Hand-over after the visit to a pool-service and hotel-supply distributor.

They want a corded pool-cleaning robot with a caddy that carries robot, cable and power supply. Caretakers now brush and vacuum by hand. They would take 12,000 sets a year.

**Work.** Pools up to 20 x 10 m and 2.5 m deep, tiled or painted, chlorinated or salt. It must scrub floor, walls and waterline, travel at 12 m/min or more, draw 14 m³/h, hold back 50 micron dust and take 2 litres of debris between emptyings. One person empties it from above, with the robot upright.

**Power.** 27 V DC, 240 W, from a supply kept at least 3.5 m from the water. Pool rules allow no more than 30 V DC in the water.

**Handling.** The robot weighs 12.5 kg at most, dry. Staff lift it out full of water, 200 N on its handle. Some will haul it out by the cable, so allow 200 N there too. The loaded caddy gets pulled up kerbs with 150 N. Everything is parked in a pump-room bay 800 mm long, 600 mm wide and 1,200 mm high.

**Safety.** A small child's finger (IEC 61032 probe 19, 5.6 mm) must not reach the pump.

**Surroundings.** Full sun, pool chemicals, wet storage. Wearing parts should be changeable with ordinary tools.

**Cost.** Works cost of 320 euros a set at most, with caddy and supply.

**Our side.** We are a mid-size pool-equipment maker with an assembly hall, test tank, plastics moulding, machining, sheet-metal and welding shops. Regular suppliers cover castings, forgings, extrusions, springs, rubber, foam, textiles, pressed-powder parts, electronics, motors and standard hardware.

**Design reasoning**

**What the pool asks for**

Three jobs compete: driving, scrubbing and pumping. On a wall the robot must also hold itself up, so it should weigh almost nothing under water, yet stay under 12.5 kg on land. The hard load cases are 200 N on the handle, 200 N on the cable and 150 N on the caddy's grip.

**Tracks that also turn the brushes**

Four driven wheels would be simpler. With wheels 344 mm apart and the belly 12 mm off the floor, though, the robot grounds on a step's edge. A track puts its lower run there instead, and drives a brush roller at each end without further gears. I use one moulded TPU track and one gearmotor a side. Each roller is split in the middle, so each half follows its own track and the robot can turn on the spot.

The pulley has 16 teeth of 10 mm, so 95 rpm gives 15.2 m/min. The rollers' tips stand as far out as the tracks' lugs, so they roll more than they rub. A slim third brush under the belly therefore turns at 136 rpm. Where it meets the floor, 24.7 mm below its axis, it moves at 21 m/min and rubs at about 6 m/min. A fourth motor would need its own seal and driver; the cost aim rules that out, and a toothed belt from the left pulley does the job.

**Holding on to a wall**

Foam floats bring the weight under water down to an estimated 4 N. Drag at 0.253 m/s is about ½ x 1000 x 1.1 x 0.1 m² x 0.253² = 3.5 N. Jet and suction are assumed to press the robot on with about 20 N, of which the jet gives only about 5 N, so it needs a friction coefficient of 7.5 / 20 = 0.38. Foam rings on the rollers are there to give that on wet tile. The suction's 15 N isn't shown, though, and the jet alone would need 7.5 / 5 = 1.5. The suction must be worked out before release; if it falls short, a narrower outlet must make the jet stronger.

**From motor to track**

Each gearmotor gives 3 N m rated, 4.8 N m at its limit. At the pulley's 25.5 mm radius that is 118 N and 188 N, far more than the wall's grip can use. The rest covers friction in tracks and brushes, and jams.

The shaft carries no track pull. The acetal pulley is a cup round a plain bush in the frame, and the track's middle plane falls within the bush's length. At 4.8 N m the shaft's two flats see 4,800 / (2 x 12 x 2.65² / 3) = 85 MPa, more than acetal bears. A sintered stainless dog takes that and passes it on through six splines at 4,800 / (6 x 11 x 2 x 7.9) = 5 MPa, or 9 MPa if only half of them bear.

**Pump and filters**

The pump stands in the middle and throws water straight up, so the jet pushes the robot onto whatever it drives on. Its motor gives 0.25 N m at 2,800 rpm, 73 W. Drawing 14 m³/h against 6 kPa of filter loss takes 23 W, which leaves room for a simple moulded impeller.

A bag under the belly would mean turning a wet robot over, so the filters lift out through lids in the top. One cartridge beside the pump holds about 1.35 litres and misses the 2 litres. Two, front and rear, hold 2.7 and keep the pump central. Each has 50 micron polyester panels and a rubber flap that shuts the throat when the pump stops.

**One dry box**

Three motors and the board share one box of PBT-GF30, so only three shafts, one cable socket and the motors' twelve sealed screws pass its walls. At 2.5 m, 25 kPa on the 3 mm cover over a 76 mm span gives 0.75 x 0.025 x (76 / 3)² = 12 MPa.

At rating the motors draw 2 x 1.9 + 3.8 = 7.6 A, against the supply's 8.9 A. At their limits they draw 11.8 A, and the chosen supply gives 13 A for 5 s. The 24 m cable has two 2.5 mm² cores and loses 2.6 V, leaving 24.4 V for 24 V motors. A swivel lets out twist. On the box a screwed clamp takes the cable's pull, so that the plug doesn't. Inside, plug-in leads run from the board to each motor.

**Shells, tools and cost**

At 12,000 a year nearly every shell is injection moulded. Thermoformed covers need cheaper tools but can't carry screw bosses, tabs and lips. The covers are ASA for the sun, the frame ABS, the caddy polypropylene, and the body's screws 316 stainless.

Front and rear, left and right share skirts, nose panels and lids. That saves three large tools. At an assumed 50,000 euros each, it is 12.50 euros a set in the first year.

**Lifting it out**

The handle swings 54° each way, clear of either lid. Half of the 200 N goes to each pivot post. Taken 44 mm out from the frame, it bends a 15 mm post with an 8 mm hole: 4,400 / 300 = 15 MPa in ABS. Rubber diaphragms in the flanks let the water out.

**A caddy that stands tall**

The robot is about 430 mm long and its coil about 450 mm across. Side by side on a low trolley they take 880 mm, too long for the bay. So the coil hangs above the robot, from a post. Two 190 mm wheels carry the rear, and two rails carry the robot by its floor, so that the brushes hang free.

Pulled with 150 N, the extruded aluminium post sees 110 N m at its upper bolts, or 33 MPa through the holes. The moulded grip sees 42 N m where it leaves the post, about 16 MPa.

**Bought parts**

Gearmotors, pump motor, shaft seals, plain bushes, belt, swivel, plugs, supply and fasteners are bought.

**Assembly and service**

The motor box is filled and closed first, then lowered into the frame. Belly brush, pulleys, rollers and tracks follow, then nose panels and skirts. The cable is plugged in and clamped before filters, top frame and handle go on. The caddy is built separately. Once the handle and covers are off, a guide wheel comes off with one screw, the bushes can be replaced, and the cable can be changed with the box shut.

**Check against the brief**

- Pool size: met if the supply stands beside the middle of a long side. The farthest corner takes 3.5 + 14.1 + 2.5 = 20 m of the 24 m. From a short side it doesn't reach: that takes 27 m, so the distributor must be asked whether a long side is always free, or the cable must grow.
- Depth: to be tested; only the box's cover is worked out, at 12 MPa, not its sides or seals.
- Floor, walls and waterline: to be tested; wall grip is the least certain figure.
- Speed: met, 15.2 m/min.
- Flow: to be tested; without slip the impeller would move 26 m³/h.
- Dust: the mesh is 50 micron; how well the filters seal is to be tested.
- Debris: met, 2.7 litres.
- Emptying from above: met, but the rear filter comes out only with the robot off its caddy.
- Power: met, 27 V against 30 V, and 27 x 7.6 = 205 W at rating against 240 W.
- Mass: 11.1 kg estimated, to be weighed.
- Handle, cable and caddy loads: to be proof-loaded; only the pivot posts, the caddy's post and its grip are worked out above.
- Bay: met, about 680 x 470 x 1,030 mm with the mains plug tucked in.
- Finger probe: to be tested at the outlet, whose gaps of 5.45 mm are only 0.15 mm under the probe. Moulding scatter can use that up, so the grille needs a fourth ring before release. Missed with a lid open: gaps of about 9 mm then lead to the impeller, and no interlock stops it. The supply must be switched off first. Before release the ribs below the impeller must also stand too close for the 5.6 mm probe; the flow test must show what ribs and ring cost. The model doesn't yet have the fourth ring or the closer ribs.
- Sun, chemicals and wet storage: materials chosen for them, and the supply is IP54; ageing and corrosion to be tested.
- Wearing parts: held by ordinary screws and clips, but handle, top frame and skirt must come off before a track does; to be tried.
- Cost: not costed, so the 320 euros aren't shown; shared tools and the belt-driven brush serve it. Suppliers' prices and our own moulding and assembly costs must be added up before release.

Also open: the tracks have neither cords nor a tensioner, so stretch must be measured, and cords added if teeth skip. The lid foam is parted at the hinge lugs and leaks a little; if that costs too much flow, it must close round them. The rails' joint to the caddy's tower should sag about 2 mm, to be measured under the proof load.

design.py (build123d, millimetres) builds the pieces and their assembly, and ends with product, the parts list, where each made piece names the folder of its shop programs. Its other words: bodies: what moves as one, the first standing still; joins: how the copies of a body hold; joints: a tree, each at 0 in the pose drawn; after: joints that move first; holds_by: the pair that keeps a setting, or hand, or load; stops: copies that meet at the end of a range; couples: gears, screws, belts and cables; followers: pushed along until they touch; cables: drawn only; order: each copy with the way it comes from, and how far; show: about six seconds of the product at work; comes_out: pulls right out; bends: pressed aside as the other moves; limbs: a latch, tab or flap that bends as part of its piece; carries: the load of its use; yearly: how many are made in a year; spec: the ratings, loads, sizes and flows of such a product; drives: what moves each axis; tools: tool points with their payload. Part 1 of 4:

FILE: design.py
"""A corded, tracked pool-cleaning robot on its two-wheeled caddy."""
import math
from bisect import bisect
from functools import cache
from itertools import accumulate

from build123d import *

# The robot's sizes count from the floor under its middle: x forward, y to its left.
ROBOT_AT, ROBOT_LEAN = (22, 0, 96), 1.2  # it leans back on the caddy
WALL = 2.5  # covers
SIDES = (1, -1)
TURNS = (0, 180)  # front and rear, left and right share their pieces
PILOT_3, CLEAR_3 = 2.3, 3.3  # for 2.9 thread-forming screws
PILOT_4, CLEAR_4 = 3.1, 4.5  # for 3.9 thread-forming screws and M4
CLEAR_6 = 6.6

# Skin: height at the nose, how far the flank rises above that, half length, half width, fullness
SKIN = [(0, 0, 214, 200, 9), (45, 0, 223, 201, 9), (70, 24, 217, 199, 8.5), (86, 36, 203, 193, 7.3), (100, 40, 185, 181, 6),
        (116, 38, 172, 171, 5.2), (138, 30, 167, 167, 4.9), (165, 22, 165, 165, 4.5), (190, 17, 160, 161, 4.1),
        (212, 13, 147, 152, 3.9), (230, 9, 122, 130, 3.5), (243, 4, 83, 88, 3.1), (251, 0, 24, 28, 2)]
SHOULDER_SEAM = [(0, 186), (38, 178), (66, 163), (102, 149), (134, 142), (180, 139)]  # top frame on skirt: x, z
LID_EDGE = [(36, 0, 251), (36, 45, 250), (38, 92, 246), (39, 135, 236), (40, 153, 222), (44, 160, 210), (55, 163, 199),
            (76, 163, 192), (110, 157, 183), (143, 139, 176), (157, 119, 168), (161, 108, 156), (163, 104, 141), (164, 104, 128)]
LID_APEX = (75, 0, 70)  # the lid's edge faces all point here
LID_GAP, LID_LOW = (1.6, 0, 1.8), 138.5
NOSE_Y, NOSE_LOW, SHELF_Z = 104, 88, 135
SKIRT_HEM = [(0, 26), (140, 26, 40), (166, 12, 20), (186, 12, 20), (212, 22, 22), (212, 52), (240, 70)]
ARCH_Y = 187  # the opening in which the track turns
SCOOP_R, SCOOP_TOP, SCOOP_LEAN = 1500, 62, 11
SEAM = 0.3
LAP, LAP_X, LAP_Y = 4, 46, 112  # a lip of each skirt stands so high inside the top frame, beyond these places
GROOVE_Y, GROOVE_Z = 98, 124  # the finger groove under the lid's front edge

# Lids, outlet and cable entry
HINGE_X, HINGE_Y, HINGE_Z, HINGE_PIN, LUG = 26, 72, 239, 5, 6
LID_OPEN, EYE_R, HEEL_L = 85, 6, 17  # the lugs' heels meet fingers of the hinge bars
BAR_Z, BAR_T, BAR_SCREWS = 222, 4, [(-16, 92), (16, 92)]
STAY_ROOT, STAY_T, STAY_BUMP = 38, 1.6, 0.9  # two sprung tongues hold an open lid with 0.18 N m, against 0.06 of its weight
LEDGE_DEPTH, LEDGE_TOP, LID_FOAM = 5, 146, 3.5  # suction presses the lid onto foam on this ledge of the top frame, which squeezes it by 1
LEDGE_SPAN, FOAM_SPAN = (-2, 4.5), (1.2, 4.2)  # from the opening's edge inward, in lid gaps
RIB_Y, RIB_X, RIB_PLAY = 63, 108, 0.6  # two ribs of the shut lid hold its filter down on the inlet
CATCH_X, CATCH_Y, CATCH_Z, CATCH_T, CATCH_W = 136, 5, 153, 1.6, 10  # two hold the lid on its foam, which is of the softest grade
CATCH_BARB, CATCH_DROP, CATCH_WELL = 2, 0.9, 5.5  # how far a barb stands out; its tip and the floor of its cup, under the nose panel
OUTLET_R, OUTLET_FLOOR, DUCT_R, DUCT_LOW = 45.5, 245, 33, 190
OUTLET_SCREWS = [(29 * i, 29 * j) for i in SIDES for j in SIDES]
GRILLE_SPOKES, GRILLE_RINGS, GRILLE_BAR, GRILLE_HUB = 10, 3, 1.6, 6.4  # gaps of 5.45 keep out a child's finger (IEC 61032, probe 19)
CABLE_D, CABLE_Y = 12, 60
RELIEF_Z, RELIEF_NECK, RELIEF_L, RELIEF_LEAN, RELIEF_TURN = 251, 22, 52, 22, -45  # it leans toward the coil and is straight
ENTRY, ENTRY_THREAD, ENTRY_PLUG = (5, 65), 16, (21, 30)  # the cable's socket on the motor box; its plug passes the strain relief's hole
ANCHOR_Z, ANCHOR_H, ANCHOR_T, ANCHOR_POST, ANCHOR_SCREW, ANCHOR_BITE = 198, 12, 3.5, 23, 13, 0.8  # the clamp takes the cable's pull off the plug

# Handle: its own sizes count along the arm from the pivot
PIVOT_Z, HANDLE_LEAN = 178, 54
BEZEL_FLOOR, BEZEL_RIM, BEZEL_HALF, BEZEL_ARCH, BEZEL_SPAN = 163, 170, 11.5, 80, 18
BEZEL_BASE, BEZEL_SCREW = BEZEL_FLOOR - WALL, (26, 1)
ARM_Y, ARM_FLARE = 208, 0.08  # where the cap meets the arm, and its slope
ARM = [(0, -13, 18, 16, 6), (45, -13, 26, 18, 7), (96, -16, 29, 19, 8), (150, -20, 30, 21, 9), (176, -25, 30, 24, 9),
       (200, -33, 29, 25, 9)]  # along, back edge, front edge, depth of the arm, depth of the cap
ARM_ENDS = (13, 29)
GRIP = [(0, 188), (90, 185), (145, 179), (178, 167), (202, 148), (234, 136)]  # y, lower edge
GRIP_TOP, GRIP_HALF, GRIP_FLOAT = 224.5, 20, (28.6, 280)
CAP_SCREW = (12, 127)
VENTS, VENT_W, VENT_H = (-4, 218), 8, 1.5  # gaps under each cap, at the arm's foot and head, flood and drain the handle
STUB_D, STUB_END = 20, 184  # both stubs are plain, stout and in the middle of their slots
KEY, KEY_FOOT, KEY_FLANGE = (6.6, 8, 3.2), 175.5, 2  # root, tip and width of six splines, which bear a stop's 10 N m at 21 MPa
PIVOT_POST, PIVOT_END, SHOULDER_D, SHOULDER_L = 15, 174, 8, 25
INSERT_D, INSERT_L = 8, 12.7  # the hole and the length of an M6 heat-set insert
LEVER_L, LEVER_T, STOP_L = 38, 4.2, 14  # 100 N on the grip puts 290 N on each stop, and 26 MPa in each lever
CLICK_R, CLICK_H = 34.5, 0.45  # each lever clicks over a pip of the frame at full lean and upright, with about 0.8 N m
FRICTION_D, FRICTION_T, FRICTION_SQUEEZE, WASHER_T = 16, 3, 0.6, 1.6  # about 1.8 N m, against 0.5 N m of the handle's weight
PIVOT_SEAT, PIVOT_WELL = PIVOT_END + SHOULDER_L - WASHER_T - FRICTION_T + FRICTION_SQUEEZE - KEY_FLANGE, 17.6

# Tracks and brushes
TRACK_PITCH, TRACK_BAND, TRACK_LUG, TRACK_Y, TRACK_W = 10, 3, 4.5, 160, 24
ROLLER_TEETH, PULLEY_TEETH = 22, 16
ROLLER_R, PULLEY_R = (n * TRACK_PITCH / math.tau for n in (ROLLER_TEETH, PULLEY_TEETH))
TREAD = TRACK_BAND / 2 + TRACK_LUG  # from the pitch line to the floor
ROLLER_X, ROLLER_Z, DRIVE_Z = 172, ROLLER_R + TREAD, 92
BELT_PITCH, BELT_Y, BELT_W, BELT_SPAN, BELT_LAND, BELT_BACK = 5, 178, 9, 67.3, 0.57, 1.17  # HTD 220-5M-9, from the left pulley to the active brush
CROWN_TEETH, ACTIVE_TEETH = 20, 14
CROWN_R, ACTIVE_R = (n * BELT_PITCH / math.tau for n in (CROWN_TEETH, ACTIVE_TEETH))
ACTIVE_Z, ACTIVE_BEND = DRIVE_Z - BELT_SPAN, 2  # the floor bends the active brush's fins back by so much
ACTIVE_REACH = ACTIVE_Z + ACTIVE_BEND
GUIDE_X, GUIDE_Z, GUIDE_R, GUIDE_POST = 52, 91.2, 19, 12  # so close to the pulley that the track can't climb its teeth
GUIDE_HUB = 7  # the wheel's hub starts so far along the track, and the post's shoulder stands under it
TRACK_PULL = 2  # the guide wheels push the track in by so much, which tensions it to about 12 N; it is drawn as moulded
TUBE_D, TUBE_Y, RING_Y, RING_W, FIN_ROWS = 44, (3, 151), 100, 24, 12
# Flanged plain bushes: bore, outside, length, flange and its thickness
ROLLER_BUSH, ACTIVE_BUSH, PULLEY_BUSH = (16, 18, 17, 24, 1), (14, 16, 12, 22, 1), (25, 28, 16.5, 35, 1.5)
BUSH_Y, END_PLAY, CLIP_PLAY, CENTRE_GAP = 174, 0.8, 0.5, 2  # the flanges' outer faces; play at each flange, at each clip, and between two brush halves
WEB_IN, WEB_OUT = BUSH_Y + END_PLAY, BUSH_Y + END_PLAY + 2.7  # each wheel is a cup round its bush, so that the track pulls on the bush's length
ROLLER_HEX, ROLLER_AXLE, ROLLER_CLIP_Y = 13, 8, 181
ACTIVE_HEX, ACTIVE_CORE = 11, 20
DOG, DOG_SCREW = (6.6, 9.5, 3.6), (5, 5)
TIE_ROD, TIE_CLIP_Y = 5, WEB_OUT + CLIP_PLAY  # keeps the active brush's wheel and pin in its core
TIE_GROOVE, ROLLER_GROOVE, WHEEL_GROOVE = (4, 0.8), (6, 0.8), (9, 1.15)  # for DIN 6799 E-clips
WET_PLAY = 0.3

# Frame, filters and motor unit
FLOOR_Z, FRAME_WALL, FRAME_X, FRAME_IN, FRAME_OUT = 12, 3.5, 128, 152, 156
FRAME_TOP, FLOOR_TOP = SHELF_Z - WALL, FLOOR_Z + FRAME_WALL
SKIRT_TABS, TAB_T, SHELF_SCREWS = [(63, 141), (-63, 141)], 2.7, [(138, 122), (-138, 122)]  # all of a skirt's screws are driven from above
NOSE_SCREWS, CATCH_SLOT = [(138, 36), (138, -36)], (130, 150)
DRAINS = [(60, 36), (-60, 36)]
FILTER_X, FILTER_HALF, FILTER_Y, FILTER_H, PANEL_T, SOLE = 86, 26, 112, 132, 5, 8
FILTER_TOP, FILTER_PLAY = FLOOR_TOP + SOLE + FILTER_H, (0.6, 1)
ARCH_T, ARCH_DEPTH = 1.8, 14  # a rib inside each cartridge keeps its roof and sides on the panels' foam
SOLE_TIES, SOLE_BAR, PANEL_TABS = (-99.5, -35.5, 35.5, 99.5), (2.8, -3), (-67.5, 0, 67.5)  # three tabs of each panel stand behind a bar of the sole
PANEL_RIB, PANEL_FOAM = (4.3, 6.3, 14), (0.4, 4, 3)  # from the panel's edge, to, and how high; the cartridge's rim squeezes the foam by 1
PANEL_SILL, PANEL_RAMP = 6, (8, 24)  # the rib keeps a full filter's panel on its foam; it runs down to a sill beside the throat
SIDE_NIBS = (16, FILTER_H - 16)  # they keep a panel from sliding or tilting off its latches
LATCH_Y, LATCH_POST, LATCH_ARM, LATCH_BARB, LATCH_H, LATCH_AT = 80, 8, 4, 1.8, 6, FILTER_HALF + 1.6  # two arms of each panel hook behind posts on the cartridge
FILTER_LIFT = 152  # it then clears the top frame, and is drawn off level under the open lid; the rear one with the robot off its caddy
INLET_Y, INLET_L, INLET_W, NECK_H = -32, 132, 26, 16
FLAP_X, FLAP_STUDS, FLAP_HOLE, FLAP_T, FLAP_FALL, MESH_T = -17.5, [INLET_Y + 28 * k for k in range(-2, 3)], 3, 2, 0.55, 0.5
BOX_X, BOX_Y, BOX_LOW, BOX_ROOF, BOX_WALL, FLANGE, COVER_T = 37, 126, 60, 162, 3, 4.4, 3
BOX_TOP, BOX_END, BOX_DRAFT = BOX_ROOF + BOX_WALL, BOX_Y + 4.4, 0.55
BOX_FLANGE, GASKET_OUT = (53, 146), 3.4
BOX_SCREWS = [(48 * i, y * j) for i in SIDES for j in SIDES for y in (22, 66, 110)] + [(27 * i, 138 * j) for i in SIDES for j in SIDES]
BOX_SEATS, SEAT_TOP = [(45 * i, 140 * j) for i in SIDES for j in SIDES], BOX_LOW - COVER_T
BOX_PILOTS, BOX_PILOT = BOX_SEATS[::3], 7  # spigots on two seats stand in slots of the cover, and line the motors up with the bushes
ANCHOR_POSTS = [(ENTRY[0] + s * ANCHOR_POST, ENTRY[1]) for s in SIDES]
SEALING_WASHER = (4.6, 6, 9, 1)  # M4 bonded seal: bore of the lip, bore and outside of the ring, thickness
MOTOR_PCD, MOTOR_PILOT, SHAFT_D, SHAFT_FLATS, SEAL_D, SEAL_W = 44, 16, 8, 6, 22, 7
DRIVE_SHAFT, PUMP_SHAFT, FLAT_L = 24, 48, 12
IMPELLER_R, IMPELLER_PITCH, HUB_H, BLADES, BLADE_SPAN, VANES = 31, 54, 19.5, (10, 130, 250), 96, 16
BOARD_W, BOARD_L, BOARD_T, BOARD_Y, BOARD_Z = 66, 84, 1.6, -80, 150
BOARD_HOLES = [(28 * i, 37 * j) for i in SIDES for j in SIDES]
BOARD_PLUGS = {"supply": (-14, 30), "pump": (14, 30), "left": (14, 15), "right": (-14, 15)}
PLUG_H, SUPPLY_PITCH, POWER_PITCH, MOTOR_PITCH, LEAD_D = 13, 5, 3.96, 2.5, 2  # XT30, JST VH and XH
# The floats leave the robot about 4 N heavy under water; jet and suction press it on a wall with about 20 N
FLOAT_Y, FLOAT_SIZE, FLOAT_PEGS = 111.5, (102, 67, 50), (-18, 18)
ROLLER_FLOAT, ROLLER_FLOAT_Y = (10, 38.4), (18, 130)  # bore and outside; from and to
SIDE_FLOAT, SIDE_PEGS, SIDE_FLOATS = (53, 32, 145), (-14, 14), [(96.5 * i, 132.5 * j) for i in SIDES for j in SIDES]

# Caddy, from the floor
CADDY_WALL = 3.4
AXLE_X, WHEEL_R, WHEEL_Y, WHEEL_W, RIM_R, SPOKES, CADDY_AXLE = -318, 95, 177, 42, 72, 5, 12
RAIL_Y, RAIL_HALF, RAIL_BACK, RAIL_LOW, RAIL_TOP, FOOT_X, FOOT_RIBS = 130, 60, -156, 24, 78, 218, 7
RAIL_BOLTS, RAIL_PEG = [(y * s, z) for y, z in ((14, 45), (27, 63)) for s in SIDES], (0, 54)
BOLT_WINDOW, WHEEL_PLAY = 15, 1.2  # the rails' bolts are fed and driven through the tower from behind
RAIL_BAND, FOOT_PANEL = (46, 58), (47.5, 62)  # height of the band on each flank, at the back and in front; half width and top of the foot's panel
SADDLE_X = 88  # the frame's floor rests here, so that the brushes hang free
TOWER_FRONT, TOWER_BAND, TOWER_Y = -212, 22, 170
TOWER_KNEE, TOWER_SHOULDER, TOWER_TOP = 130, (122, 322), 356
TOWER_RIBS = range(190, 286, 7)
TOE_RIBS, TOE_RIB, DECK_Z, DECK_BACK = (-38.5, 0, 38.5), 1.5, 95, -272  # ribs take each rail's bending through its toe to a deck and the sole of the tower
RAIL_RIBS, RAIL_RIB_LOW = (-110, -25, 50, 150), 48
TOWER_BACK = [(-348, 0), (-348, 130), (-280, 316), (-252, 380)]
SUPPLY_X, SUPPLY_Z, SUPPLY_SIZE, SUPPLY_SCREWS = -272, 252, (80, 216, 130), (-70, 70)
SOCKET_AT, SOCKET_D = (-52, 10), 22
PLUG_AT, PLUG_L, BOOT_X, BOOT_L = (-20, 84), 40, -50, 18
# Post, loop handle and hanger count along the post from the foot of its front face
POST_AT, POST_LEAN, POST_W, POST_D, POST_R, POST_WALL, POST_L = (-218, 0, 60), 7, 84, 28, 4, 2, 665
HORN_L, POST_ACCESS = 58, 11.5
POST_BOLTS, NECK_SCREWS, CLIP_Z = [(26 * s, z) for z in (70, 210) for s in SIDES], [(-28, 632), (28, 632)], 342
LOOP_FOOT, LOOP_LEAN, LOOP_DEPTH = (-21, 788), 21, 44
NECK_RIBS, NECK_WEBS = (-28, -19, -9.5, 0, 9.5, 19, 28), (665, 715)  # 150 N on the loop is 16 MPa at the post's mouth
LOOP_BRACES = [(28, 848), (100, 766), (112, 850), (174, 800)]  # a zigzag of ribs keeps the loop's lower bar from twisting
HANGER_Z, HANGER_Y, HANGER_BOLTS = (802, 840), 106, [(-84, 826), (84, 826)]
HANGER_HOLES = [*HANGER_BOLTS, (0, HANGER_BOLTS[0][1])]  # the middle one clears the loop handle's gate
AXLE_CLIP_Y = WHEEL_Y + WHEEL_W - 9
# The coil of 24 m, turn by turn: x at its top, x at its bottom, half width, top, bottom, y of its middle
COIL = [(-38, -104, 190, 932, 536, 0), (6, 46, 208, 948, 566, 0), (-7, 22, 210, 950, 520, 0), (-16, 4, 200, 940, 500, 6),
        (-24, -14, 214, 954, 492, -2), (-34, -24, 206, 960, 478, 4), (-46, -30, 200, 968, 506, -6), (-48, -42, 216, 955, 474, 0),
        (-58, -52, 220, 964, 462, 2), (-60, -58, 202, 941, 486, 0), (-68, -68, 218, 954, 456, 2), (-73, -78, 198, 940, 476, 2),
        (-80, -86, 210, 950, 462, 2), (-85, -98, 218, 938, 446, 6), (-93, -102, 208, 948, 472, 2), (-98, -112, 204, 938, 460, 2),
        (-108, -124, 214, 938, 442, 6)]
SWIVEL_D, SWIVEL_L = 28, 76


# ---------------------------------------------------------------- sketches and plain features

def plane(axis, at):
    """The sketch plane across an axis; its coordinates are the other two in alphabetical order."""
    return {"x": Plane.YZ.offset(at), "y": Plane.XZ.offset(-at), "z": Plane.XY.offset(at)}[axis]


def outline(corners):
    """A flat face through corners (u, v), rounded where a radius follows."""
    with BuildSketch() as sketch:
        Polygon(*[c[:2] for c in corners], align=None)
        for u, v, r in (c for c in corners if len(c) > 2 and c[2] > 0):
            fillet(sketch.vertices().sort_by_distance((u, v, 0))[0], r)
    return sketch.face()


def rect(u0, u1, v0, v1, r=0):
    return [(u0, v0, r), (u1, v0, r), (u1, v1, r), (u0, v1, r)]


def both_sides(corners):
    """Corners at u >= 0, followed by their mirror images."""
    return [*corners, *[(-c[0], *c[1:]) for c in corners[::-1] if c[0]]]


def inset(corners, by):
    """Anticlockwise corners with every side moved inward."""
    moved = []
    for a, b, c in zip(corners[-1:] + corners[:-1], corners, corners[1:] + corners[:1]):
        p, q = (Vector(f[1] - t[1], t[0] - f[0]).normalized() for f, t in ((a, b), (b, c)))
        shift = (p + q) * (by / (1 + p.dot(q)))
        radius = max(b[2] - math.copysign(1, p.cross(q).Z) * by, 0.5) if len(b) > 2 and b[2] else 0
        moved.append((b[0] + shift.X, b[1] + shift.Y, radius))
    return moved


def slope(length, angle):
    return abs(length) * math.tan(math.radians(angle))


def polar(r, angle):
    return r * math.cos(math.radians(angle)), r * math.sin(math.radians(angle))


def prism(axis, a, b, shape):
    """Corners, or a face, extruded along an axis from a to b."""
    face = shape if isinstance(shape, Face) else outline(shape)
    return Solid.extrude(plane(axis, a) * face, plane(axis, b).origin - plane(axis, a).origin)


def taper(axis, *levels):
    """A ruled loft through levels (place on the axis, corners or a face)."""
    faces = [plane(axis, at) * (shape if isinstance(shape, Face) else outline(shape)) for at, shape in levels]
    return Solid.make_loft([f.outer_wire() for f in faces], ruled=True)


def pad(axis, a, b, corners, draft=1.0):
    """A drafted extrusion that has its full size at a and narrows toward b."""
    return taper(axis, (a, corners), (b, inset(corners, math.copysign(slope(b - a, abs(draft)), draft))))


def rod(a, b, d, end=None):
    """A cylinder, or a cone that ends at another diameter, from point to point."""
    way = Vector(b) - Vector(a)
    base = Plane(a, z_dir=way)
    return Solid.make_cone(d / 2, end / 2, way.length, base) if end and end != d else Solid.make_cylinder(d / 2, way.length, base)


def peg(axis, a, b, spot, d, draft=0.0):
    """A boss or hole along an axis, of diameter d at a; with draft it narrows toward b."""
    return rod(*(plane(axis, at).from_local_coords(spot) for at in (a, b)), d, d - 2 * slope(b - a, draft))


def pilot(axis, a, b, spot, d):
    """A drafted hole for a thread-forming screw, with its mouth at a."""
    return peg(axis, a, b, spot, d + 0.12, 0.52)


def turned(corners):
    """Corners (r, z) revolved about z."""
    return Solid.revolve(Plane.XZ * outline(corners), 360, Axis.Z)


def hexagon(flats):
    return [polar(flats / math.sqrt(3), 60 * k) for k in range(6)]


def splines(root, tip, width, play=0.0):
    """The section of six straight splines; with play, that of their socket."""
    with BuildSketch() as section:
        Circle(root + play)
        with PolarLocations(0, 3, angular_range=180):
            RectangleRounded(2 * (tip + play), width + 2 * play, 0.6 + play)
    return section.face()


def spline_socket(axis, floor, mouth, sizes, play):
    return taper(axis, (floor, splines(*sizes, play)), (mouth, splines(*sizes, play + slope(mouth - floor, 0.55))))


def spin(shapes, angles):
    """Copies of features round z."""
    return [shape.rotate(Axis.Z, angle) for angle in angles for shape in shapes]


def evenly(count, start=0):
    return [start + 360 * k / count for k in range(count)]


def flanks(shapes):
    """Features of the left side, with their mirror images."""
    return [*shapes, *(shape.mirror(Plane.XZ) for shape in shapes)]


# ---------------------------------------------------------------- sculpted bodies

def blend(rows, count):
    """More rows, on curves that pass through the given ones and never overshoot them."""
    steps = [math.dist(a, b) for a, b in zip(rows, rows[1:])]
    rates = [[(v - u) / h for u, v in zip(a, b)] for a, b, h in zip(rows, rows[1:], steps)]
    bends = [rates[0], *([2 * p * q / (p + q) if p * q > 0 else 0 for p, q in zip(a, b)] for a, b in zip(rates, rates[1:])), rates[-1]]
    run, out = [0, *accumulate(steps)], []
    for s in (run[-1] * i / (count - 1) for i in range(count)):
        k = min(bisect(run, s), len(steps)) - 1
        t, h = (s - run[k]) / steps[k], steps[k]
        out.append([(1 + 2 * t) * (1 - t) ** 2 * a + t * (1 - t) ** 2 * h * p + t * t * (3 - 2 * t) * b + t * t * (t - 1) * h * q
                    for a, b, p, q in zip(rows[k], rows[k + 1], bends[k], bends[k + 1])])
    return out


def oval(fullness, count):
    """Points at even steps round a unit superellipse: 2 is a circle, 9 nearly a square."""
    fine = [polar(-1, k / 2) for k in range(721)]
    fine = [Vector(c, s) / (abs(c) ** fullness + abs(s) ** fullness) ** (1 / fullness) for c, s in fine]
    run = [0, *accumulate((b - a).length for a, b in zip(fine, fine[1:]))]
    spots = [(bisect(run, s := run[-1] * k / count) - 1, s) for k in range(count)]
    return [tuple(fine[i] + (fine[i + 1] - fine[i]) * ((s - run[i]) / (run[i + 1] - run[i])))[:2] for i, s in spots]


def sculpt(sections):
    """A smooth loft through closed splines."""
    return Solid.make_loft([Wire(Edge.make_spline([Vector(p) for p in points], periodic=True, parameters=list(range(len(points) + 1))))
                            for points in sections])


@cache
def skin(depth=0.0):
    """The robot's outer body, or the body that lies so far under its surface."""
    grid = [[Vector(a * u, b * v, z + rise * (1 - u * u)) for u, v in oval(n, 56)] for z, rise, a, b, n in blend(SKIN, 26)]
    sections = []
    for k, row in enumerate(grid):
        below, above = grid[max(k - 1, 0)], grid[min(k + 1, len(grid) - 1)]
        normals = [(row[(i + 1) % len(row)] - row[i - 1]).cross(above[i] - below[i]).normalized() for i in range(len(row))]
        sections.append([p - n * depth for p, n in zip(row, normals)])
    sections[0] = [(p.X, p.Y, SKIN[0][0] - depth) for p in sections[0]]
    sections[-1] = [(p.X, p.Y, SKIN[-1][0] - depth) for p in sections[-1]]
    return sculpt(sections)


def over_seam(lift=0.0):
    """All that lies above the seam between top frame and skirts."""
    line = sorted((x, z + lift) for x, z in both_sides(SHOULDER_SEAM))
    with BuildSketch() as side:
        with BuildLine():
            Spline(*line)
            Polyline(line[-1], (300, line[-1][1]), (300, 400), (-300, 400), (-300, line[0][1]), line[0])
        make_face()
    return prism("y", -300, 300, side.face())


@cache
def lid_zone():
    """The funnel that cuts the front lid's opening out of the skin."""
    def level(z):
        apex = Vector(LID_APEX)
        edge = [apex + (Vector(p) - apex) * ((z - apex.Z) / (p[2] - apex.Z)) for p in LID_EDGE]
        edge = [(p.X, -p.Y) for p in edge[:0:-1]] + [(p.X, p.Y) for p in edge]
        return Face(Wire([Edge.make_spline([Vector(p) for p in edge]), Edge.make_line(edge[-1], edge[0])]))
    return taper("z", (100, level(100)), (330, level(330)))


def lid_funnel(gaps):
    """The lid's funnel, with its edge drawn in by so many lid gaps."""
    return Pos(Vector(LID_GAP) * gaps) * lid_zone()


def collar(out):
    """The top frame's collar round the outlet, and so much beyond it."""
    return peg("z", 200, 270, (0, 0), 2 * (OUTLET_R + 4 + out), 1)


def top_zone(lift=0.0):
    """What the top frame may take up: all above the seam, and at both ends the bridges that stand on the nose panels."""
    return over_seam(lift) + prism("x", -290, 290, rect(lift + 2 - GROOVE_Y, GROOVE_Y - 2 - lift, SHELF_Z + lift, 200))


def scooped(depth):
    """The skin with the scoop that draws the arched crease along the foot of the left skirt."""
    lean = Plane((0, SKIN[1][3], SCOOP_TOP), x_dir=(1, 0, 0), z_dir=(0, slope(1, SCOOP_LEAN), 1))
    with BuildPart() as body:
        add(skin(depth))
        add(lean * peg("z", -90, 40, (0, SCOOP_R), 2 * (SCOOP_R + depth)).rotate(Axis((0, SCOOP_R, 0), (0, 0, 1)), 90), mode=Mode.SUBTRACT)
    return body.solid()


def nose_zone(grow=0.0):
    """The width of the nose panel, which narrows a little upward for draft."""
    half = NOSE_Y + grow
    return prism("x", -300, 300, both_sides([(half + slope(SHELF_Z, 1), 0), (half - slope(SHELF_Z, 1), 2 * SHELF_Z)]))


def bezel_slot(half):
    """The arched slot round the handle's pivot, as seen from the side."""
    with BuildSketch() as slot:
        with BuildLine():
            arc = CenterArc((0, PIVOT_Z - BEZEL_ARCH), BEZEL_ARCH, 90 - BEZEL_SPAN, 2 * BEZEL_SPAN)
        SlotArc(arc, 2 * half)
    return slot.face()


def arm_plane(along):
    return ARM_Y + ARM_FLARE * along


def beyond_arm(shift=0.0):
    """All that lies outside the face on which the left handle cap sits."""
    return prism("x", -150, 150, [(arm_plane(-100) + shift, -100), (400, -100), (400, 330), (arm_plane(330) + shift, 330)])


@cache
def teardrop(cap, depth=0.0):
    """The body of the handle's left arm or of its cap; its widest line lies just past their joint, for draft."""
    rows = [(u, back + depth, front - depth, (thin if cap else deep) - depth) for u, back, front, deep, thin in ARM]
    ends = [[(row[0] + way * (size - depth) * math.sqrt(1 - f * f), *(f * v for v in row[1:])) for f in (0.15, 0.35, 0.55, 0.72, 0.86, 0.96)]
            for row, way, size in zip((rows[0], rows[-1]), (-1, 1), ARM_ENDS)]
    return sculpt([[(p * (front if p > 0 else -back), arm_plane(u) + (-0.5 if cap else 0.5) + q * deep, u) for q, p in oval(2.6, 24)]
                   for u, back, front, deep in blend(ends[0] + rows + ends[1][::-1], 56)])


@cache
def grip(depth=0.0):
    """The handle's crossbar; its room widens toward both ends, for the cores."""
    half, middle, sections = blend(GRIP, 12), (GRIP[0][1] + GRIP_TOP) / 2, []
    for y, low in [(-y, low) for y, low in half[:0:-1]] + half:
        wall = depth * (1.7 - 0.9 * abs(y) / GRIP[-1][0])
        sections.append([(p * (GRIP_HALF - wall), y, middle + q * ((GRIP_TOP - middle if q > 0 else middle - low) - wall)) for p, q in oval(2.5, 20)])
    return sculpt(sections)


# ---------------------------------------------------------------- covers

def shelf_faces(y):
    """z of the drafted underside and top of a skirt's shelf."""
    draft = slope(y - 100, 0.6)
    return FRAME_TOP + 0.6 - draft, SHELF_Z - 0.4 + draft


def skirt_tab(x, y, play=0.0):
    """It passes the frame's wall and lies on a seat inside; with play, the window for it."""
    return pad("y", y - 5, 205, inset(rect(x - 6, x + 6, SEAT_TOP + 0.06, SEAT_TOP + TAB_T - 0.06), -play), -0.55)


def make_skirt():
    hem = both_sides([*SKIRT_HEM[1:], (SKIRT_HEM[-1][0], 260)])
    arch = [(0, 0), (ARCH_Y, 0), (ARCH_Y, NOSE_LOW - 0.9, 20), (0, NOSE_LOW + 1.1)]
    shelf_edge = both_sides([(66, FRAME_OUT + SEAM), (66, FRAME_IN - 2), (FRAME_X - 4, FRAME_IN - 2), (FRAME_X - 4, 0)])
    with BuildPart() as bosses:
        # the shelf closes the track's bay against the suction side
        add(prism("x", -200, 200, [(100, shelf_faces(100)[0]), *[(190, z) for z in shelf_faces(190)], (100, shelf_faces(100)[1])]))
        add(prism("z", 0, 200, shelf_edge), mode=Mode.SUBTRACT)
        add([skirt_tab(*spot) for spot in SKIRT_TABS])
        add([pad("y", FRAME_OUT, 205, rect(x - 10, x + 10, SEAT_TOP + 0.4, SEAT_TOP + TAB_T - 0.4), -0.55) for x, _ in SKIRT_TABS])  # shoulders that take a knock
        add([peg("z", SEAT_TOP - 1, SHELF_Z + 1, spot, CLEAR_4) for spot in SKIRT_TABS + SHELF_SCREWS], mode=Mode.SUBTRACT)
    with BuildPart() as room:
        add(scooped(WALL))
        add(bosses.part, mode=Mode.SUBTRACT)
    with BuildPart() as lap:
        add(over_seam(-WALL))
        add([over_seam(LAP), prism("z", 0, 410, rect(-LAP_X, LAP_X, -310, 310)), prism("z", 0, 410, rect(-310, 310, -310, LAP_Y))], mode=Mode.SUBTRACT)
        add(skin(1.5), mode=Mode.INTERSECT)
        add([skin(LEDGE_DEPTH), over_seam() - skin(WALL + 0.2)], mode=Mode.SUBTRACT)
    with BuildPart() as skirt:
        add(scooped(0))
        add(prism("y", NOSE_Y - 4, 260, hem), mode=Mode.INTERSECT)
        add(room.part, mode=Mode.SUBTRACT)
        add([over_seam(), nose_zone(SEAM), *[prism("x", s * FRAME_X, s * 300, arch) for s in SIDES]], mode=Mode.SUBTRACT)
        add(prism("y", FRAME_OUT, 200, bezel_slot(BEZEL_HALF + WALL + SEAM)), mode=Mode.SUBTRACT)
        add(lap.part)
    return skirt.part


def finger_groove(under=0.0):
    """The groove under the lid's front edge, or the room that reaches so far under its faces."""
    zone = pad("z", GROOVE_Z - under, 150, rect(FRAME_X, 300, -GROOVE_Y - under, GROOVE_Y + under), -2)
    return zone - skin(LEDGE_DEPTH + under)


def make_nose_panel():
    kerb_plan = [(170, -GROOVE_Y - 3), (170, GROOVE_Y + 3), (152.5, GROOVE_Y + 3), (156.5, 50), (156.5, -50), (152.5, -GROOVE_Y - 3)]
    with BuildPart() as room:
        add(skin(WALL))
        add([prism("z", FRAME_TOP, 300, rect(-300, 300, -300, 300)), finger_groove(WALL)], mode=Mode.SUBTRACT)
    with BuildPart() as kerb:  # it backs the top frame's bridge against the suction
        add(pad("z", SHELF_Z, SHELF_Z + LAP, kerb_plan))
        add(Pos(-0.2, 0, 0) * skin(LEDGE_DEPTH + WALL), mode=Mode.INTERSECT)
    with BuildPart() as nose:
        add(skin())
        add(prism("z", NOSE_LOW, SHELF_Z, rect(FRAME_X - 4, 300, -200, 200)), mode=Mode.INTERSECT)
        add([room.part, finger_groove()], mode=Mode.SUBTRACT)
        add(nose_zone(), mode=Mode.INTERSECT)
        add(kerb.part)
        add([peg("z", FRAME_TOP, SHELF_Z, spot, CLEAR_4) for spot in NOSE_SCREWS], mode=Mode.SUBTRACT)
        add(flanks([prism("z", FRAME_TOP, SHELF_Z, rect(*CATCH_SLOT, RIB_Y - CATCH_Y - 0.3, RIB_Y + CATCH_Y + 0.3))]), mode=Mode.SUBTRACT)  # for the catches
    return nose.part


def outlet_bore():
    """The grille's seat and the duct round the impeller."""
    return turned([(0, DUCT_LOW - 5), (DUCT_R - 1, DUCT_LOW - 5), (DUCT_R, OUTLET_FLOOR), (OUTLET_R, OUTLET_FLOOR), (OUTLET_R + 0.5, 260), (0, 260)])


def lug_slots():
    return flanks([prism("z", 225, 260, rect(HINGE_X - EYE_R - 0.8, 60, HINGE_Y - LUG / 2 - 0.7, HINGE_Y + LUG / 2 + 0.7))])


def lid_window(gaps, out, low):
    """What stays open inside a rim round the front lid's opening: so many lid gaps in, so far from the collar, and above a height."""
    return lid_funnel(gaps).cut(collar(out), prism("z", 0, low, rect(0, 400, -300, 300)))


def make_top_frame():
    seat = OUTLET_FLOOR - WALL
    duct = turned([(0, DUCT_LOW), (DUCT_R + 1, DUCT_LOW), (DUCT_R + WALL, seat), (OUTLET_R + 1.8, seat), (OUTLET_R + WALL, 256), (0, 256)])
    bar_bosses = spin([peg("z", BAR_Z + BAR_T, 256, spot, 6.4, -0.6) for spot in BAR_SCREWS], TURNS)
    ledge = lid_funnel(LEDGE_SPAN[0]).cut(collar(-2.2), skin(LEDGE_DEPTH + WALL))
    with BuildPart() as room:
        add(skin(WALL))
        add(spin([ledge], TURNS), mode=Mode.SUBTRACT)
        add([duct, *bar_bosses, peg("z", RELIEF_Z - 3, 256, (0, CABLE_Y), RELIEF_NECK + 6, -2)], mode=Mode.SUBTRACT)
    with BuildPart() as top:
        add(skin())
        add(top_zone(), mode=Mode.INTERSECT)
        add(room.part, mode=Mode.SUBTRACT)
        add(spin([lid_zone().cut(collar(0), skin(LEDGE_DEPTH))], TURNS), mode=Mode.SUBTRACT)
        add(spin([lid_window(LEDGE_SPAN[1], 5.3, LEDGE_TOP)], TURNS), mode=Mode.SUBTRACT)
        add(spin(lug_slots(), TURNS), mode=Mode.SUBTRACT)
        add(peg("z", RELIEF_Z - 3, RELIEF_Z, (0, CABLE_Y), RELIEF_NECK + 5.8, 2))  # a flat seat for the strain relief
        add([outlet_bore(), peg("z", 240, 260, (0, CABLE_Y), RELIEF_NECK)], mode=Mode.SUBTRACT)
        add([peg("z", seat - 1, OUTLET_FLOOR + 1, spot, CLEAR_4) for spot in OUTLET_SCREWS], mode=Mode.SUBTRACT)
        add(spin([pilot("z", BAR_Z + BAR_T, BAR_Z + 19, spot, PILOT_3) for spot in BAR_SCREWS], TURNS), mode=Mode.SUBTRACT)
        add(flanks([prism("y", FRAME_OUT, 200, bezel_slot(BEZEL_HALF + WALL + SEAM))]), mode=Mode.SUBTRACT)
    return top.part


def make_lid():
    heel = [tuple(Vector(EYE_R, z).rotate(Axis.Z, -LID_OPEN))[:2] for z in (-HEEL_L, 0)]  # this edge hangs plumb when the lid is open
    lug = [(HINGE_X + x, HINGE_Z + z) for x, z in (*heel, (16, -EYE_R + 1), (30, 5.6), (12, 7.6), (11.5, EYE_R), (-1.5, EYE_R), (-HEEL_L, 0))]
    lug_width = both_sides([(LUG / 2 - 0.2, HINGE_Z - 9), (LUG / 2, HINGE_Z), (LUG / 2 - 0.2, HINGE_Z + 9)])
    with BuildPart() as hinge:
        add(prism("y", -LUG, LUG, lug))
        add(prism("x", 0, 100, lug_width), mode=Mode.INTERSECT)
        add(peg("y", -LUG, LUG, (HINGE_X, HINGE_Z), HINGE_PIN + WET_PLAY), mode=Mode.SUBTRACT)
    with BuildPart() as room:
        add(skin(WALL))
        add(flanks([peg("z", CATCH_Z, 240, (CATCH_X, RIB_Y), 5.2, -0.52)]), mode=Mode.SUBTRACT)  # they carry the catches
        add(flanks([pad("z", FILTER_TOP + RIB_PLAY, 245, rect(RIB_X, 200, RIB_Y - 0.7, RIB_Y + 0.7), -0.52)]), mode=Mode.SUBTRACT)
    with BuildPart() as lid:
        add(skin())
        add(lid_funnel(1), mode=Mode.INTERSECT)
        add(room.part, mode=Mode.SUBTRACT)
        add(prism("z", 0, LID_LOW, rect(0, 300, -200, 200)), mode=Mode.SUBTRACT)
        add(collar(1.5), mode=Mode.SUBTRACT)
        add(flanks([pilot("z", CATCH_Z, CATCH_Z + 12, (CATCH_X, RIB_Y), PILOT_3)]), mode=Mode.SUBTRACT)
        add([Pos(0, y) * hinge.solid() for y in (HINGE_Y, -HINGE_Y)])
    return lid.part


def lid_foam():
    """Closed-cell strip on the ledge, so that the pump draws through the filters. It is drawn free; the lugs part it, and a little water gets in there."""
    with BuildPart() as foam:
        add(lid_window(FOAM_SPAN[0], 1.7, LID_LOW + 0.5))
        add(skin(LEDGE_DEPTH - LID_FOAM), mode=Mode.INTERSECT)
        add([skin(LEDGE_DEPTH), lid_window(FOAM_SPAN[1], 5.2, LEDGE_TOP - 0.5), *lug_slots()], mode=Mode.SUBTRACT)
    return foam.solids().sort_by(SortBy.VOLUME)


def make_lid_seal():
    return lid_foam()[-1]


def make_hinge_seal():
    return lid_foam()[0]


def make_outlet_grille():
    ring = [(DUCT_R, 0), (OUTLET_R - 0.3, 0), (OUTLET_R - 0.35, 2.5), (DUCT_R + 2.4, 2.5), (DUCT_R + 2.2, 6), (DUCT_R + 0.2, 6)]
    pitch = (DUCT_R + GRILLE_BAR - GRILLE_HUB) / (GRILLE_RINGS + 1)
    bar = both_sides([(GRILLE_BAR / 2, 0), (GRILLE_BAR / 2 - 0.1, 6)])
    with BuildPart() as grille:
        add(turned(ring))
        add([turned([(GRILLE_HUB + (k + 1) * pitch - GRILLE_BAR / 2 + r, z) for r, z in bar]) for k in range(GRILLE_RINGS)])
        add(turned([(4, 0), (GRILLE_HUB, 0), (GRILLE_HUB - 0.2, 6), (0, 6), (0, 3.5), (3.8, 3.5)]))
        add(spin([prism("x", 5, DUCT_R + 1, bar)], evenly(GRILLE_SPOKES)))
        with Locations(*[(*spot, 6) for spot in OUTLET_SCREWS]):
            Hole(CLEAR_4 / 2)
    return grille.part


def make_strain_relief():
    """The cable runs along z; the grommet that snaps into the top frame stands at a slant to it."""
    ribs, neck = 7, RELIEF_NECK / 2
    grommet = turned([(0, -6), (neck + 0.3, -6), (neck + 1, -3), (neck, -3), (neck, 0), (neck + 2.5, 0), (neck + 2, 2.5), (0, 2.5)])
    with BuildPart() as relief:
        add(grommet.rotate(Axis.X, -RELIEF_LEAN))
        add(peg("z", 0, RELIEF_L, (0, 0), CABLE_D + 4.4, 0.5))
        for k in range(ribs):
            top = RELIEF_L * (k + 2) / (ribs + 1)
            add(peg("z", top - 3.5, top, (0, 0), CABLE_D + 8 - 0.4 * k))
        add(peg("z", -12, RELIEF_L, (0, 0), CABLE_D), mode=Mode.SUBTRACT)
    return relief.part


def make_pivot_bezel():
    with BuildPart() as bezel:
        add(taper("y", (BEZEL_BASE, bezel_slot(BEZEL_HALF + WALL - 0.2)), (BEZEL_RIM, bezel_slot(BEZEL_HALF + WALL))))
        add(taper("y", (BEZEL_FLOOR, bezel_slot(BEZEL_HALF)), (BEZEL_RIM, bezel_slot(BEZEL_HALF + 0.2))), mode=Mode.SUBTRACT)
        add(peg("y", BEZEL_BASE, BEZEL_FLOOR, (0, PIVOT_Z), STUB_D + 0.6), mode=Mode.SUBTRACT)
        add([peg("y", BEZEL_BASE, BEZEL_FLOOR, (s * BEZEL_SCREW[0], PIVOT_Z + BEZEL_SCREW[1]), CLEAR_3) for s in SIDES], mode=Mode.SUBTRACT)
    return bezel.part


def cap_screw_seat():
    """y of the pad under a cap screw's head, on the arm's inner face."""
    row = min(blend(ARM, 100), key=lambda r: abs(r[0] - CAP_SCREW[1]))
    return round(arm_plane(CAP_SCREW[1]) - row[3], 1)


def handle_stops():
    """The two blocks on the frame's left wall that the hub's lever meets at full lean."""
    blocks = [prism("y", FRAME_OUT, BEZEL_BASE, rect(*sorted((s * STUB_D / 2, s * (STUB_D / 2 + 4))), -LEVER_L, STOP_L - LEVER_L, 1)) for s in SIDES]
    return [block.rotate(Axis.Y, -s * HANDLE_LEAN).translate((0, 0, PIVOT_Z)) for s, block in zip(SIDES, blocks)]


def click_pip(play=0.0):
    """A pip on the frame's left wall, seen from the pivot; with play, its dimple in the lever."""
    return rod((0, FRAME_OUT, -CLICK_R), (0, FRAME_OUT + CLICK_H + play, -CLICK_R), 4 + 2 * play, 2)


def make_pivot_hub():
    """It turns on a post of the frame. Its lever, behind the bezel, ends the handle's swing and springs over the pips; a splined key joins it to the arm."""
    r = STUB_D / 2
    with BuildPart() as hub:
        add(pad("y", FRAME_OUT, FRAME_OUT + LEVER_T, [(-r, -LEVER_L, 3), (r, -LEVER_L, 3), (r, r + 1, r - 0.5), (-r, r + 1, r - 0.5)]))
        add(prism("x", -r - 1, r + 1, [(FRAME_OUT + LEVER_T, -r - 1), (FRAME_OUT + LEVER_T - 1, -LEVER_L), (FRAME_OUT + LEVER_T, -LEVER_L)]), mode=Mode.SUBTRACT)
        add(peg("y", FRAME_OUT + LEVER_T, STUB_END, (0, 0), STUB_D - 0.3, 0.55))
        add([peg("y", FRAME_OUT, PIVOT_END + 0.5, (0, 0), PIVOT_POST + WET_PLAY, 0.55), click_pip(0.1)], mode=Mode.SUBTRACT)
        add(spline_socket("y", PIVOT_END + 0.5, STUB_END, KEY, 0.1), mode=Mode.SUBTRACT)
    return hub.part


def make_pivot_key():
    """It goes in through the arm's well, and its flange takes the friction washer"""
    with BuildPart() as key:
        add(prism("y", KEY_FOOT, PIVOT_SEAT, splines(*KEY)))
        add(peg("y", PIVOT_SEAT, PIVOT_SEAT + KEY_FLANGE, (0, 0), PIVOT_WELL - 0.4))
        add(peg("y", KEY_FOOT, ARM_Y, (0, 0), SHOULDER_D + 0.2), mode=Mode.SUBTRACT)
    return key.part


def handle_vents():
    """They cross the front and the back rim of the left arm, so that one lies lowest and one highest at either lean."""
    return [pad("y", arm_plane(z) + 1, arm_plane(z) - VENT_H, rect(-40, 40, z - VENT_W / 2, z + VENT_W / 2), 3) for z in VENTS]


def make_handle():
    with BuildPart() as stub:
        add([peg("y", STUB_END, PIVOT_SEAT, (0, 0), STUB_D + 0.6), peg("y", PIVOT_SEAT - WALL, ARM_Y - 4, (0, 0), PIVOT_WELL + 2 * WALL)])
        add(prism("y", cap_screw_seat(), cap_screw_seat() + 5.2, rect(-4, CAP_SCREW[0] + 4, CAP_SCREW[1] - 4, CAP_SCREW[1] + 4, 3.8)))
    with BuildPart() as arm:
        add(teardrop(False))
        add(beyond_arm(), mode=Mode.SUBTRACT)
    with BuildPart() as handle:
        add(grip())
        add(flanks([beyond_arm(-3)]), mode=Mode.SUBTRACT)
        add(flanks([arm.solid()]))
        add(flanks([teardrop(False, WALL)]), mode=Mode.SUBTRACT)
        add(grip(WALL), mode=Mode.SUBTRACT)
        add(flanks(stub.solids()))
        add(flanks([peg("y", PIVOT_SEAT, ARM_Y, (0, 0), PIVOT_WELL, -0.6), spline_socket("y", STUB_END, PIVOT_SEAT, KEY, 0.1)]), mode=Mode.SUBTRACT)
        add(flanks([peg("y", STUB_END, ARM_Y, CAP_SCREW, CLEAR_3)]), mode=Mode.SUBTRACT)
        add(flanks(handle_vents()), mode=Mode.SUBTRACT)
    return handle.part


def make_handle_cap(side=1):
    foot, spigot = cap_screw_seat() + 5.2, PIVOT_END + SHOULDER_L + 0.6
    with BuildPart() as pegs:  # a screw boss, and a spigot that sits in the pivot's well
        add([peg("y", foot, ARM_Y + 30, CAP_SCREW, 5.8, -0.6), peg("y", spigot, ARM_Y + 30, (0, 0), PIVOT_WELL - 0.3, -0.6)])
        add(peg("y", spigot, ARM_Y + 30, (0, 0), PIVOT_WELL - 3, 0.6), mode=Mode.SUBTRACT)
    with BuildPart() as room:
        add(teardrop(True, 2))
        add(pegs.part, mode=Mode.SUBTRACT)
    with BuildPart() as cap:
        add(teardrop(True))
        add(beyond_arm(), mode=Mode.INTERSECT)
        add(room.part, mode=Mode.SUBTRACT)
        add(pegs.part - beyond_arm())
        add(pilot("y", foot, arm_plane(CAP_SCREW[1]) + 3.5, CAP_SCREW, PILOT_3), mode=Mode.SUBTRACT)
        if side < 0:
            mirror(about=Plane.XZ, mode=Mode.REPLACE)
    return cap.part


def make_right_handle_cap():
    return make_handle_cap(-1)


# ---------------------------------------------------------------- tracks and brushes

TRACK = [((ROLLER_X, ROLLER_Z), ROLLER_R), ((GUIDE_X, GUIDE_Z), TRACK_PULL - GUIDE_R - TREAD), ((0, DRIVE_Z), PULLEY_R),
         ((-GUIDE_X, GUIDE_Z), TRACK_PULL - GUIDE_R - TREAD), ((-ROLLER_X, ROLLER_Z), ROLLER_R)]
BELT = [((0, DRIVE_Z), CROWN_R), ((0, ACTIVE_Z), ACTIVE_R)]


def loop_path(wheels):
    """The pitch line of a track or belt, anticlockwise: (centre, signed radius, angle of arrival, sweep) of each wheel."""
    leaves = [math.atan2(b[1] - a[1], b[0] - a[0]) - math.acos((r - q) / math.dist(a, b)) for (a, r), (b, q) in zip(wheels, wheels[1:] + wheels[:1])]
    return [(Vector(c), r, a, (b - a) % math.copysign(math.tau, r)) for (c, r), a, b in zip(wheels, leaves[-1:] + leaves[:-1], leaves)]


def loop_line(wheels, out=0.0):
    """The edges of a line that runs so far outside the pitch line."""
    arcs = [[c + Vector(math.cos(a + sweep * t), math.sin(a + sweep * t)) * (r + out) for t in (0, 0.5, 1)] for c, r, a, sweep in loop_path(wheels)]
    return [edge for arc, then in zip(arcs, arcs[1:] + arcs[:1]) for edge in (Edge.make_three_point_arc(*arc), Edge.make_line(arc[2], then[0]))]


def loop_teeth(wheels, pitch, start=0.0):
    """Place and heading of each inner tooth; the outside lies to the right of the heading."""
    edges = loop_line(wheels)
    run = [0, *accumulate(e.length for e in edges)]
    count = 2 * round(run[-1] / pitch / 2)
    spots = [(bisect(run, s := (start + run[-1] * k / count) % run[-1]) - 1, s) for k in range(count)]
    return [(edges[i] @ (t := (s - run[i]) / edges[i].length), edges[i] % t) for i, s in spots]


def track_teeth():
    return loop_teeth(TRACK, TRACK_PITCH)


def belt_teeth():
    """One of them lies in line with the track's tooth on the drive pulley."""
    return loop_teeth(BELT, BELT_PITCH, CROWN_R * (math.radians(mesh_angle(0, DRIVE_Z)) - loop_path(BELT)[0][2]))


def mesh_angle(x, z, teeth=track_teeth):
    """The direction, seen from a wheel's axis, of the tooth that lies deepest in it."""
    near = sorted((p - Vector(x, z) for p, _ in teeth()), key=lambda v: round(v.length, 2))
    near = [v for v in near if v.length < near[0].length + 0.01]
    return math.degrees(math.atan2(near[len(near) // 2].Y, near[len(near) // 2].X))


def make_track():
    half = TRACK_BAND / 2
    tooth = both_sides([(2.4, 0.5), (1.1, half + 2.7)])
    lug = both_sides([(1.8, -TREAD), (4.6, -0.5)])
    with BuildPart() as track:
        with BuildSketch():
            add(Face(Wire(loop_line(TRACK, half)), [Wire(loop_line(TRACK, -half))]))
            places = [Plane(p, x_dir=way, z_dir=(0, 0, 1)) for p, way in track_teeth()]
            add([place * face for face, step in ((outline(tooth), 1), (outline(lug), 2)) for place in places[::step]])
        extrude(amount=TRACK_W / 2, both=True)
    return track.part

def toothed_rim(teeth, shrink=0.0):
    """The outline of a wheel for the track, with a gap on its x axis."""
    r = teeth * TRACK_PITCH / math.tau - TRACK_BAND / 2 - 0.05 - shrink
    with BuildSketch() as rim:
        Circle(r)
        add(spin([outline([(r + 1, -3.2 - shrink), (r + 1, 3.2 + shrink), (r - 3.1, 1.6 + shrink), (r - 3.1, -1.6 - shrink)])], evenly(teeth)), mode=Mode.SUBTRACT)
    return rim.face()


def toothed_wheel(teeth, high):
    """A cup with its guard rim, open toward the frame; z is the robot's y."""
    r, low = teeth * TRACK_PITCH / math.tau, TRACK_Y - 0.5
    with BuildPart() as wheel:
        add([taper("z", (low, toothed_rim(teeth)), (high, toothed_rim(teeth, slope(high - low, 0.6)))), peg("z", low, low - 2, (0, 0), 2 * r + 2)])
        add([peg("z", face, end, (0, 0), 2 * (r - 6.9), -0.6) for face, end in ((WEB_IN, low - 2), (WEB_OUT, 200))], mode=Mode.SUBTRACT)
    return wheel.part


def belt_rim(teeth, shrink=0.0):
    """The outline of a pulley for an HTD 5M belt, with a groove on its x axis."""
    r = teeth * BELT_PITCH / math.tau - BELT_LAND - 0.03 - shrink
    groove = [(r + 0.5, -1.75 - shrink), (r + 0.5, 1.75 + shrink), (r - 2.2, 1.5 + shrink, 1.4), (r - 2.2, -1.5 - shrink, 1.4)]
    with BuildSketch() as rim:
        Circle(r)
        add(spin([outline(groove)], evenly(teeth)), mode=Mode.SUBTRACT)
    return rim.face()


def journal(bush, end):
    """It runs in a bush, from a wheel's web inward."""
    return peg("z", WEB_IN, end, (0, 0), bush[0] - 0.2, 0.53)


def drive_stub(bush, flats):
    """A journal, and the hexagon that is pressed into a brush."""
    return [journal(bush, TUBE_Y[1]), pad("z", TUBE_Y[1], TUBE_Y[1] - 18, hexagon(flats + 0.09), 0.55)]


def make_roller_wheel():
    hub = ROLLER_CLIP_Y - CLIP_PLAY
    with BuildPart() as wheel:
        add([toothed_wheel(ROLLER_TEETH, TRACK_Y + TRACK_W), peg("z", WEB_OUT, hub, (0, 0), 14, 1)])
        add(spin([prism("x", 6, ROLLER_R - 6, both_sides([(1, WEB_OUT), (0.9, hub - 0.5)]))], evenly(6)))
        add(drive_stub(ROLLER_BUSH, ROLLER_HEX))
        add([peg("z", FRAME_OUT, end, (0, 0), ROLLER_AXLE + 0.2, -0.52) for end in (TUBE_Y[1] - 18, hub)], mode=Mode.SUBTRACT)
    return wheel.part


def make_roller_tube():
    low, high = TUBE_Y
    with BuildPart() as tube:
        add(peg("z", low, high, (0, 0), TUBE_D))
        add(turned([(0, low), (TUBE_D / 2 - 2, low), (TUBE_D / 2 - 2, low + 8), (TUBE_D / 2 - 3.4, high - 3), (9.8, high - 3), (9.5, high - 20), (0, high - 20)]), mode=Mode.SUBTRACT)
        add(pad("z", high, high - 20, hexagon(ROLLER_HEX), 0.55), mode=Mode.SUBTRACT)  # the wheel drives it here
    return tube.part


def make_centre_cap():
    low, bore = TUBE_Y[0], (ROLLER_AXLE + WET_PLAY) / 2
    seat = TUBE_D / 2 - 2 + 0.04
    with BuildPart() as cap:
        add(turned([(bore, CENTRE_GAP / 2), (ROLLER_Z - 7, CENTRE_GAP / 2), (ROLLER_Z - 7, low), (seat, low), (seat, low + 6.5), (seat - 0.6, low + 7.5), (seat - 2, low + 7.5),
                    (seat - 2.2, low), (bore + 2.6, low), (bore + 2.3, low + 14), (bore + 0.16, low + 14)]))
    return cap.part


def brush_sleeve(length, blades):
    """A soft tube with rows of slit blades, and a lower saw-toothed row between each two."""
    root, step = TUBE_D / 2 + 1, length / blades
    tips = [c for k in range(blades) for c in ((ROLLER_Z - 7, k * step + 0.8), (ROLLER_Z, k * step + 1.1), (ROLLER_Z, (k + 1) * step - 1.1), (ROLLER_Z - 7, (k + 1) * step - 0.8))]
    blade = [(ROLLER_Z - 7, 0), *tips[1:-1], (ROLLER_Z - 7, length)]  # the slits are as wide as a fin of steel needs
    saw = [c for k in range(blades) for c in ((root + 5, k * step), (ROLLER_Z - 2, (k + 0.4) * step), (ROLLER_Z - 2, (k + 0.6) * step))] + [(root + 5, length)]
    with BuildPart() as sleeve:
        add(turned(rect(TUBE_D / 2 - 0.5, root + 2, 0, length)))
        for edge, start in ((blade, 0), (saw, 180 / FIN_ROWS)):
            add(spin([prism("y", -1.1, 1.1, [(root, 0), *edge, (root, length)])], evenly(FIN_ROWS, start)))
    return sleeve.part


def make_inner_sleeve():
    return brush_sleeve(RING_Y - TUBE_Y[0], 8)


def make_outer_sleeve():
    return brush_sleeve(TUBE_Y[1] - 1 - RING_Y - RING_W, 2)


def make_climbing_ring():
    with BuildPart() as ring:
        add(turned([(TUBE_D / 2 - 0.7, 0), (ROLLER_Z + 0.5, 0, 3), (ROLLER_Z + 0.5, RING_W, 3), (TUBE_D / 2 - 0.7, RING_W)]))
    return ring.part


# ---------------------------------------------------------------- caddy

ROBOT = Pos(ROBOT_AT) * Rot(0, -ROBOT_LEAN, 0)
POST = Pos(POST_AT) * Rot(0, POST_LEAN, 0)


@cache
def rail_form(depth=0.0):
    """The rail with its foot and saddles; with depth, the room in it, open below."""
    low, half = -2 - 4 * depth, RAIL_HALF - depth
    side = inset([(RAIL_BACK - 0.19 * depth, -20), (FOOT_X - 8, -20), (FOOT_X - 11, 26), (FOOT_X - 36, RAIL_TOP + 3, 26), (RAIL_BACK + 0.1 * depth, RAIL_TOP - 2)], depth)
    with BuildPart() as rail:
        add(prism("y", -80, 80, side))
        add(prism("x", -200, 300, both_sides([(half + 0.5, low), (half - 3, 100)])), mode=Mode.INTERSECT)
        brows = [e for e in rail.edges() if abs(e.center().Y) > 40 and e.bounding_box().max.Z > 5 and e.center().X > RAIL_BACK + 20]
        fillet(brows, 12 - depth)
        for x in (SADDLE_X, -SADDLE_X):
            add(ROBOT * pad("z", FLOOR_Z - depth, -32, inset(rect(x - 22, x + 22, -20, 20, 8), depth), -10))
    return rail.part


def under_rail(lift=0.0):
    arch = [(-300, RAIL_LOW - 7), (152, RAIL_LOW + 17, 16), (168, 0), (300, 0)]
    return prism("y", -150, 150, [(-300, -80), *[(c[0], c[1] + lift, *c[2:]) for c in arch], (300, -80)])


def nut_pocket(x, y, z, top):
    """A sleeve inside a wall, open below: an M6 lock nut is pushed up to its rib and can't turn"""
    mouth = rect(x - 2, x + 10.5, y - 5.2, y + 5.2)
    with BuildPart() as pocket:
        add(pad("z", z - 7, top, inset(mouth, -1.7), -0.55))
        add(pad("z", z - 7, top, mouth, 0.55), mode=Mode.SUBTRACT)
        add(pad("z", z + 5.9, top, rect(x - 3, x + 11.5, y - 0.7, y + 0.7), -0.55))
    return pocket.solid()


def rail_stringer(y, z):
    """A rib that ties a nut's pocket to the cross ribs"""
    start = RAIL_BACK + CADDY_WALL + 11.5
    side = [(start, z - 7), (start + 4, z - 7), (RAIL_RIBS[1] - 4, RAIL_RIB_LOW), (RAIL_RIBS[1], RAIL_RIB_LOW), (RAIL_RIBS[1], 120), (start, 120)]
    return prism("y", -80, 80, side) & pad("z", z - 7, 120, rect(RAIL_BACK, 0, y - 0.8, y + 0.8), -0.52)


def make_rail():
    step = (2 * RAIL_HALF - 22) / (FOOT_RIBS - 1)
    band = [(RAIL_BACK + 5, -20), (FOOT_X - 21, -20), (FOOT_X - 24, 24), (FOOT_X - 41, RAIL_BAND[1], 18), (RAIL_BACK + 7, RAIL_BAND[0])]
    brow = FOOT_X - 11 - 25 * (FOOT_PANEL[1] - 26) / (RAIL_TOP - 23)  # x of the sloping front at the panel's top
    panel = [(FOOT_X - 11, 0), (FOOT_X - 8.6, 0), (FOOT_X - 10.2, 26), (brow + 0.8, FOOT_PANEL[1]), (brow - 1.5, FOOT_PANEL[1]), (FOOT_X - 13, 26)]
    with BuildPart() as room:
        add(rail_form(CADDY_WALL))
        add([nut_pocket(RAIL_BACK + CADDY_WALL, y, z, RAIL_TOP) for y, z in RAIL_BOLTS], mode=Mode.SUBTRACT)
        for x in RAIL_RIBS:  # cross ribs
            add(prism("y", -80, 80, [(x - 0.8, RAIL_RIB_LOW), (x + 0.8, RAIL_RIB_LOW), (x + 1.3, 90), (x - 1.3, 90)]), mode=Mode.SUBTRACT)
        add([rail_stringer(*spot) for spot in RAIL_BOLTS[:2]], mode=Mode.SUBTRACT)
    with BuildPart() as rail:
        add(rail_form())
        add(prism("y", -80, 80, band) & prism("x", -200, 300, both_sides([(RAIL_HALF + 1.2, -2), (RAIL_HALF - 2.3, 100)])))
        add(prism("y", -FOOT_PANEL[0], FOOT_PANEL[0], panel))
        for y in (step * (k - (FOOT_RIBS - 1) / 2) for k in range(FOOT_RIBS)):
            add(taper("z", (0, rect(FOOT_X - 11, FOOT_X, y - 1.5, y + 1.5)), (27, rect(FOOT_X - 14, FOOT_X - 10, y - 1, y + 1))))
        add(pad("z", 0, 3, rect(FOOT_X - 11, FOOT_X + 0.5, 8 - RAIL_HALF, RAIL_HALF - 8), 3))
        add([room.part, under_rail()], mode=Mode.SUBTRACT)
        add([peg("x", RAIL_BACK - 5, RAIL_BACK + 8, spot, CLEAR_6) for spot in RAIL_BOLTS], mode=Mode.SUBTRACT)
        add(peg("x", RAIL_BACK - 5, RAIL_BACK + 8, RAIL_PEG, 12.3), mode=Mode.SUBTRACT)
    return rail.part
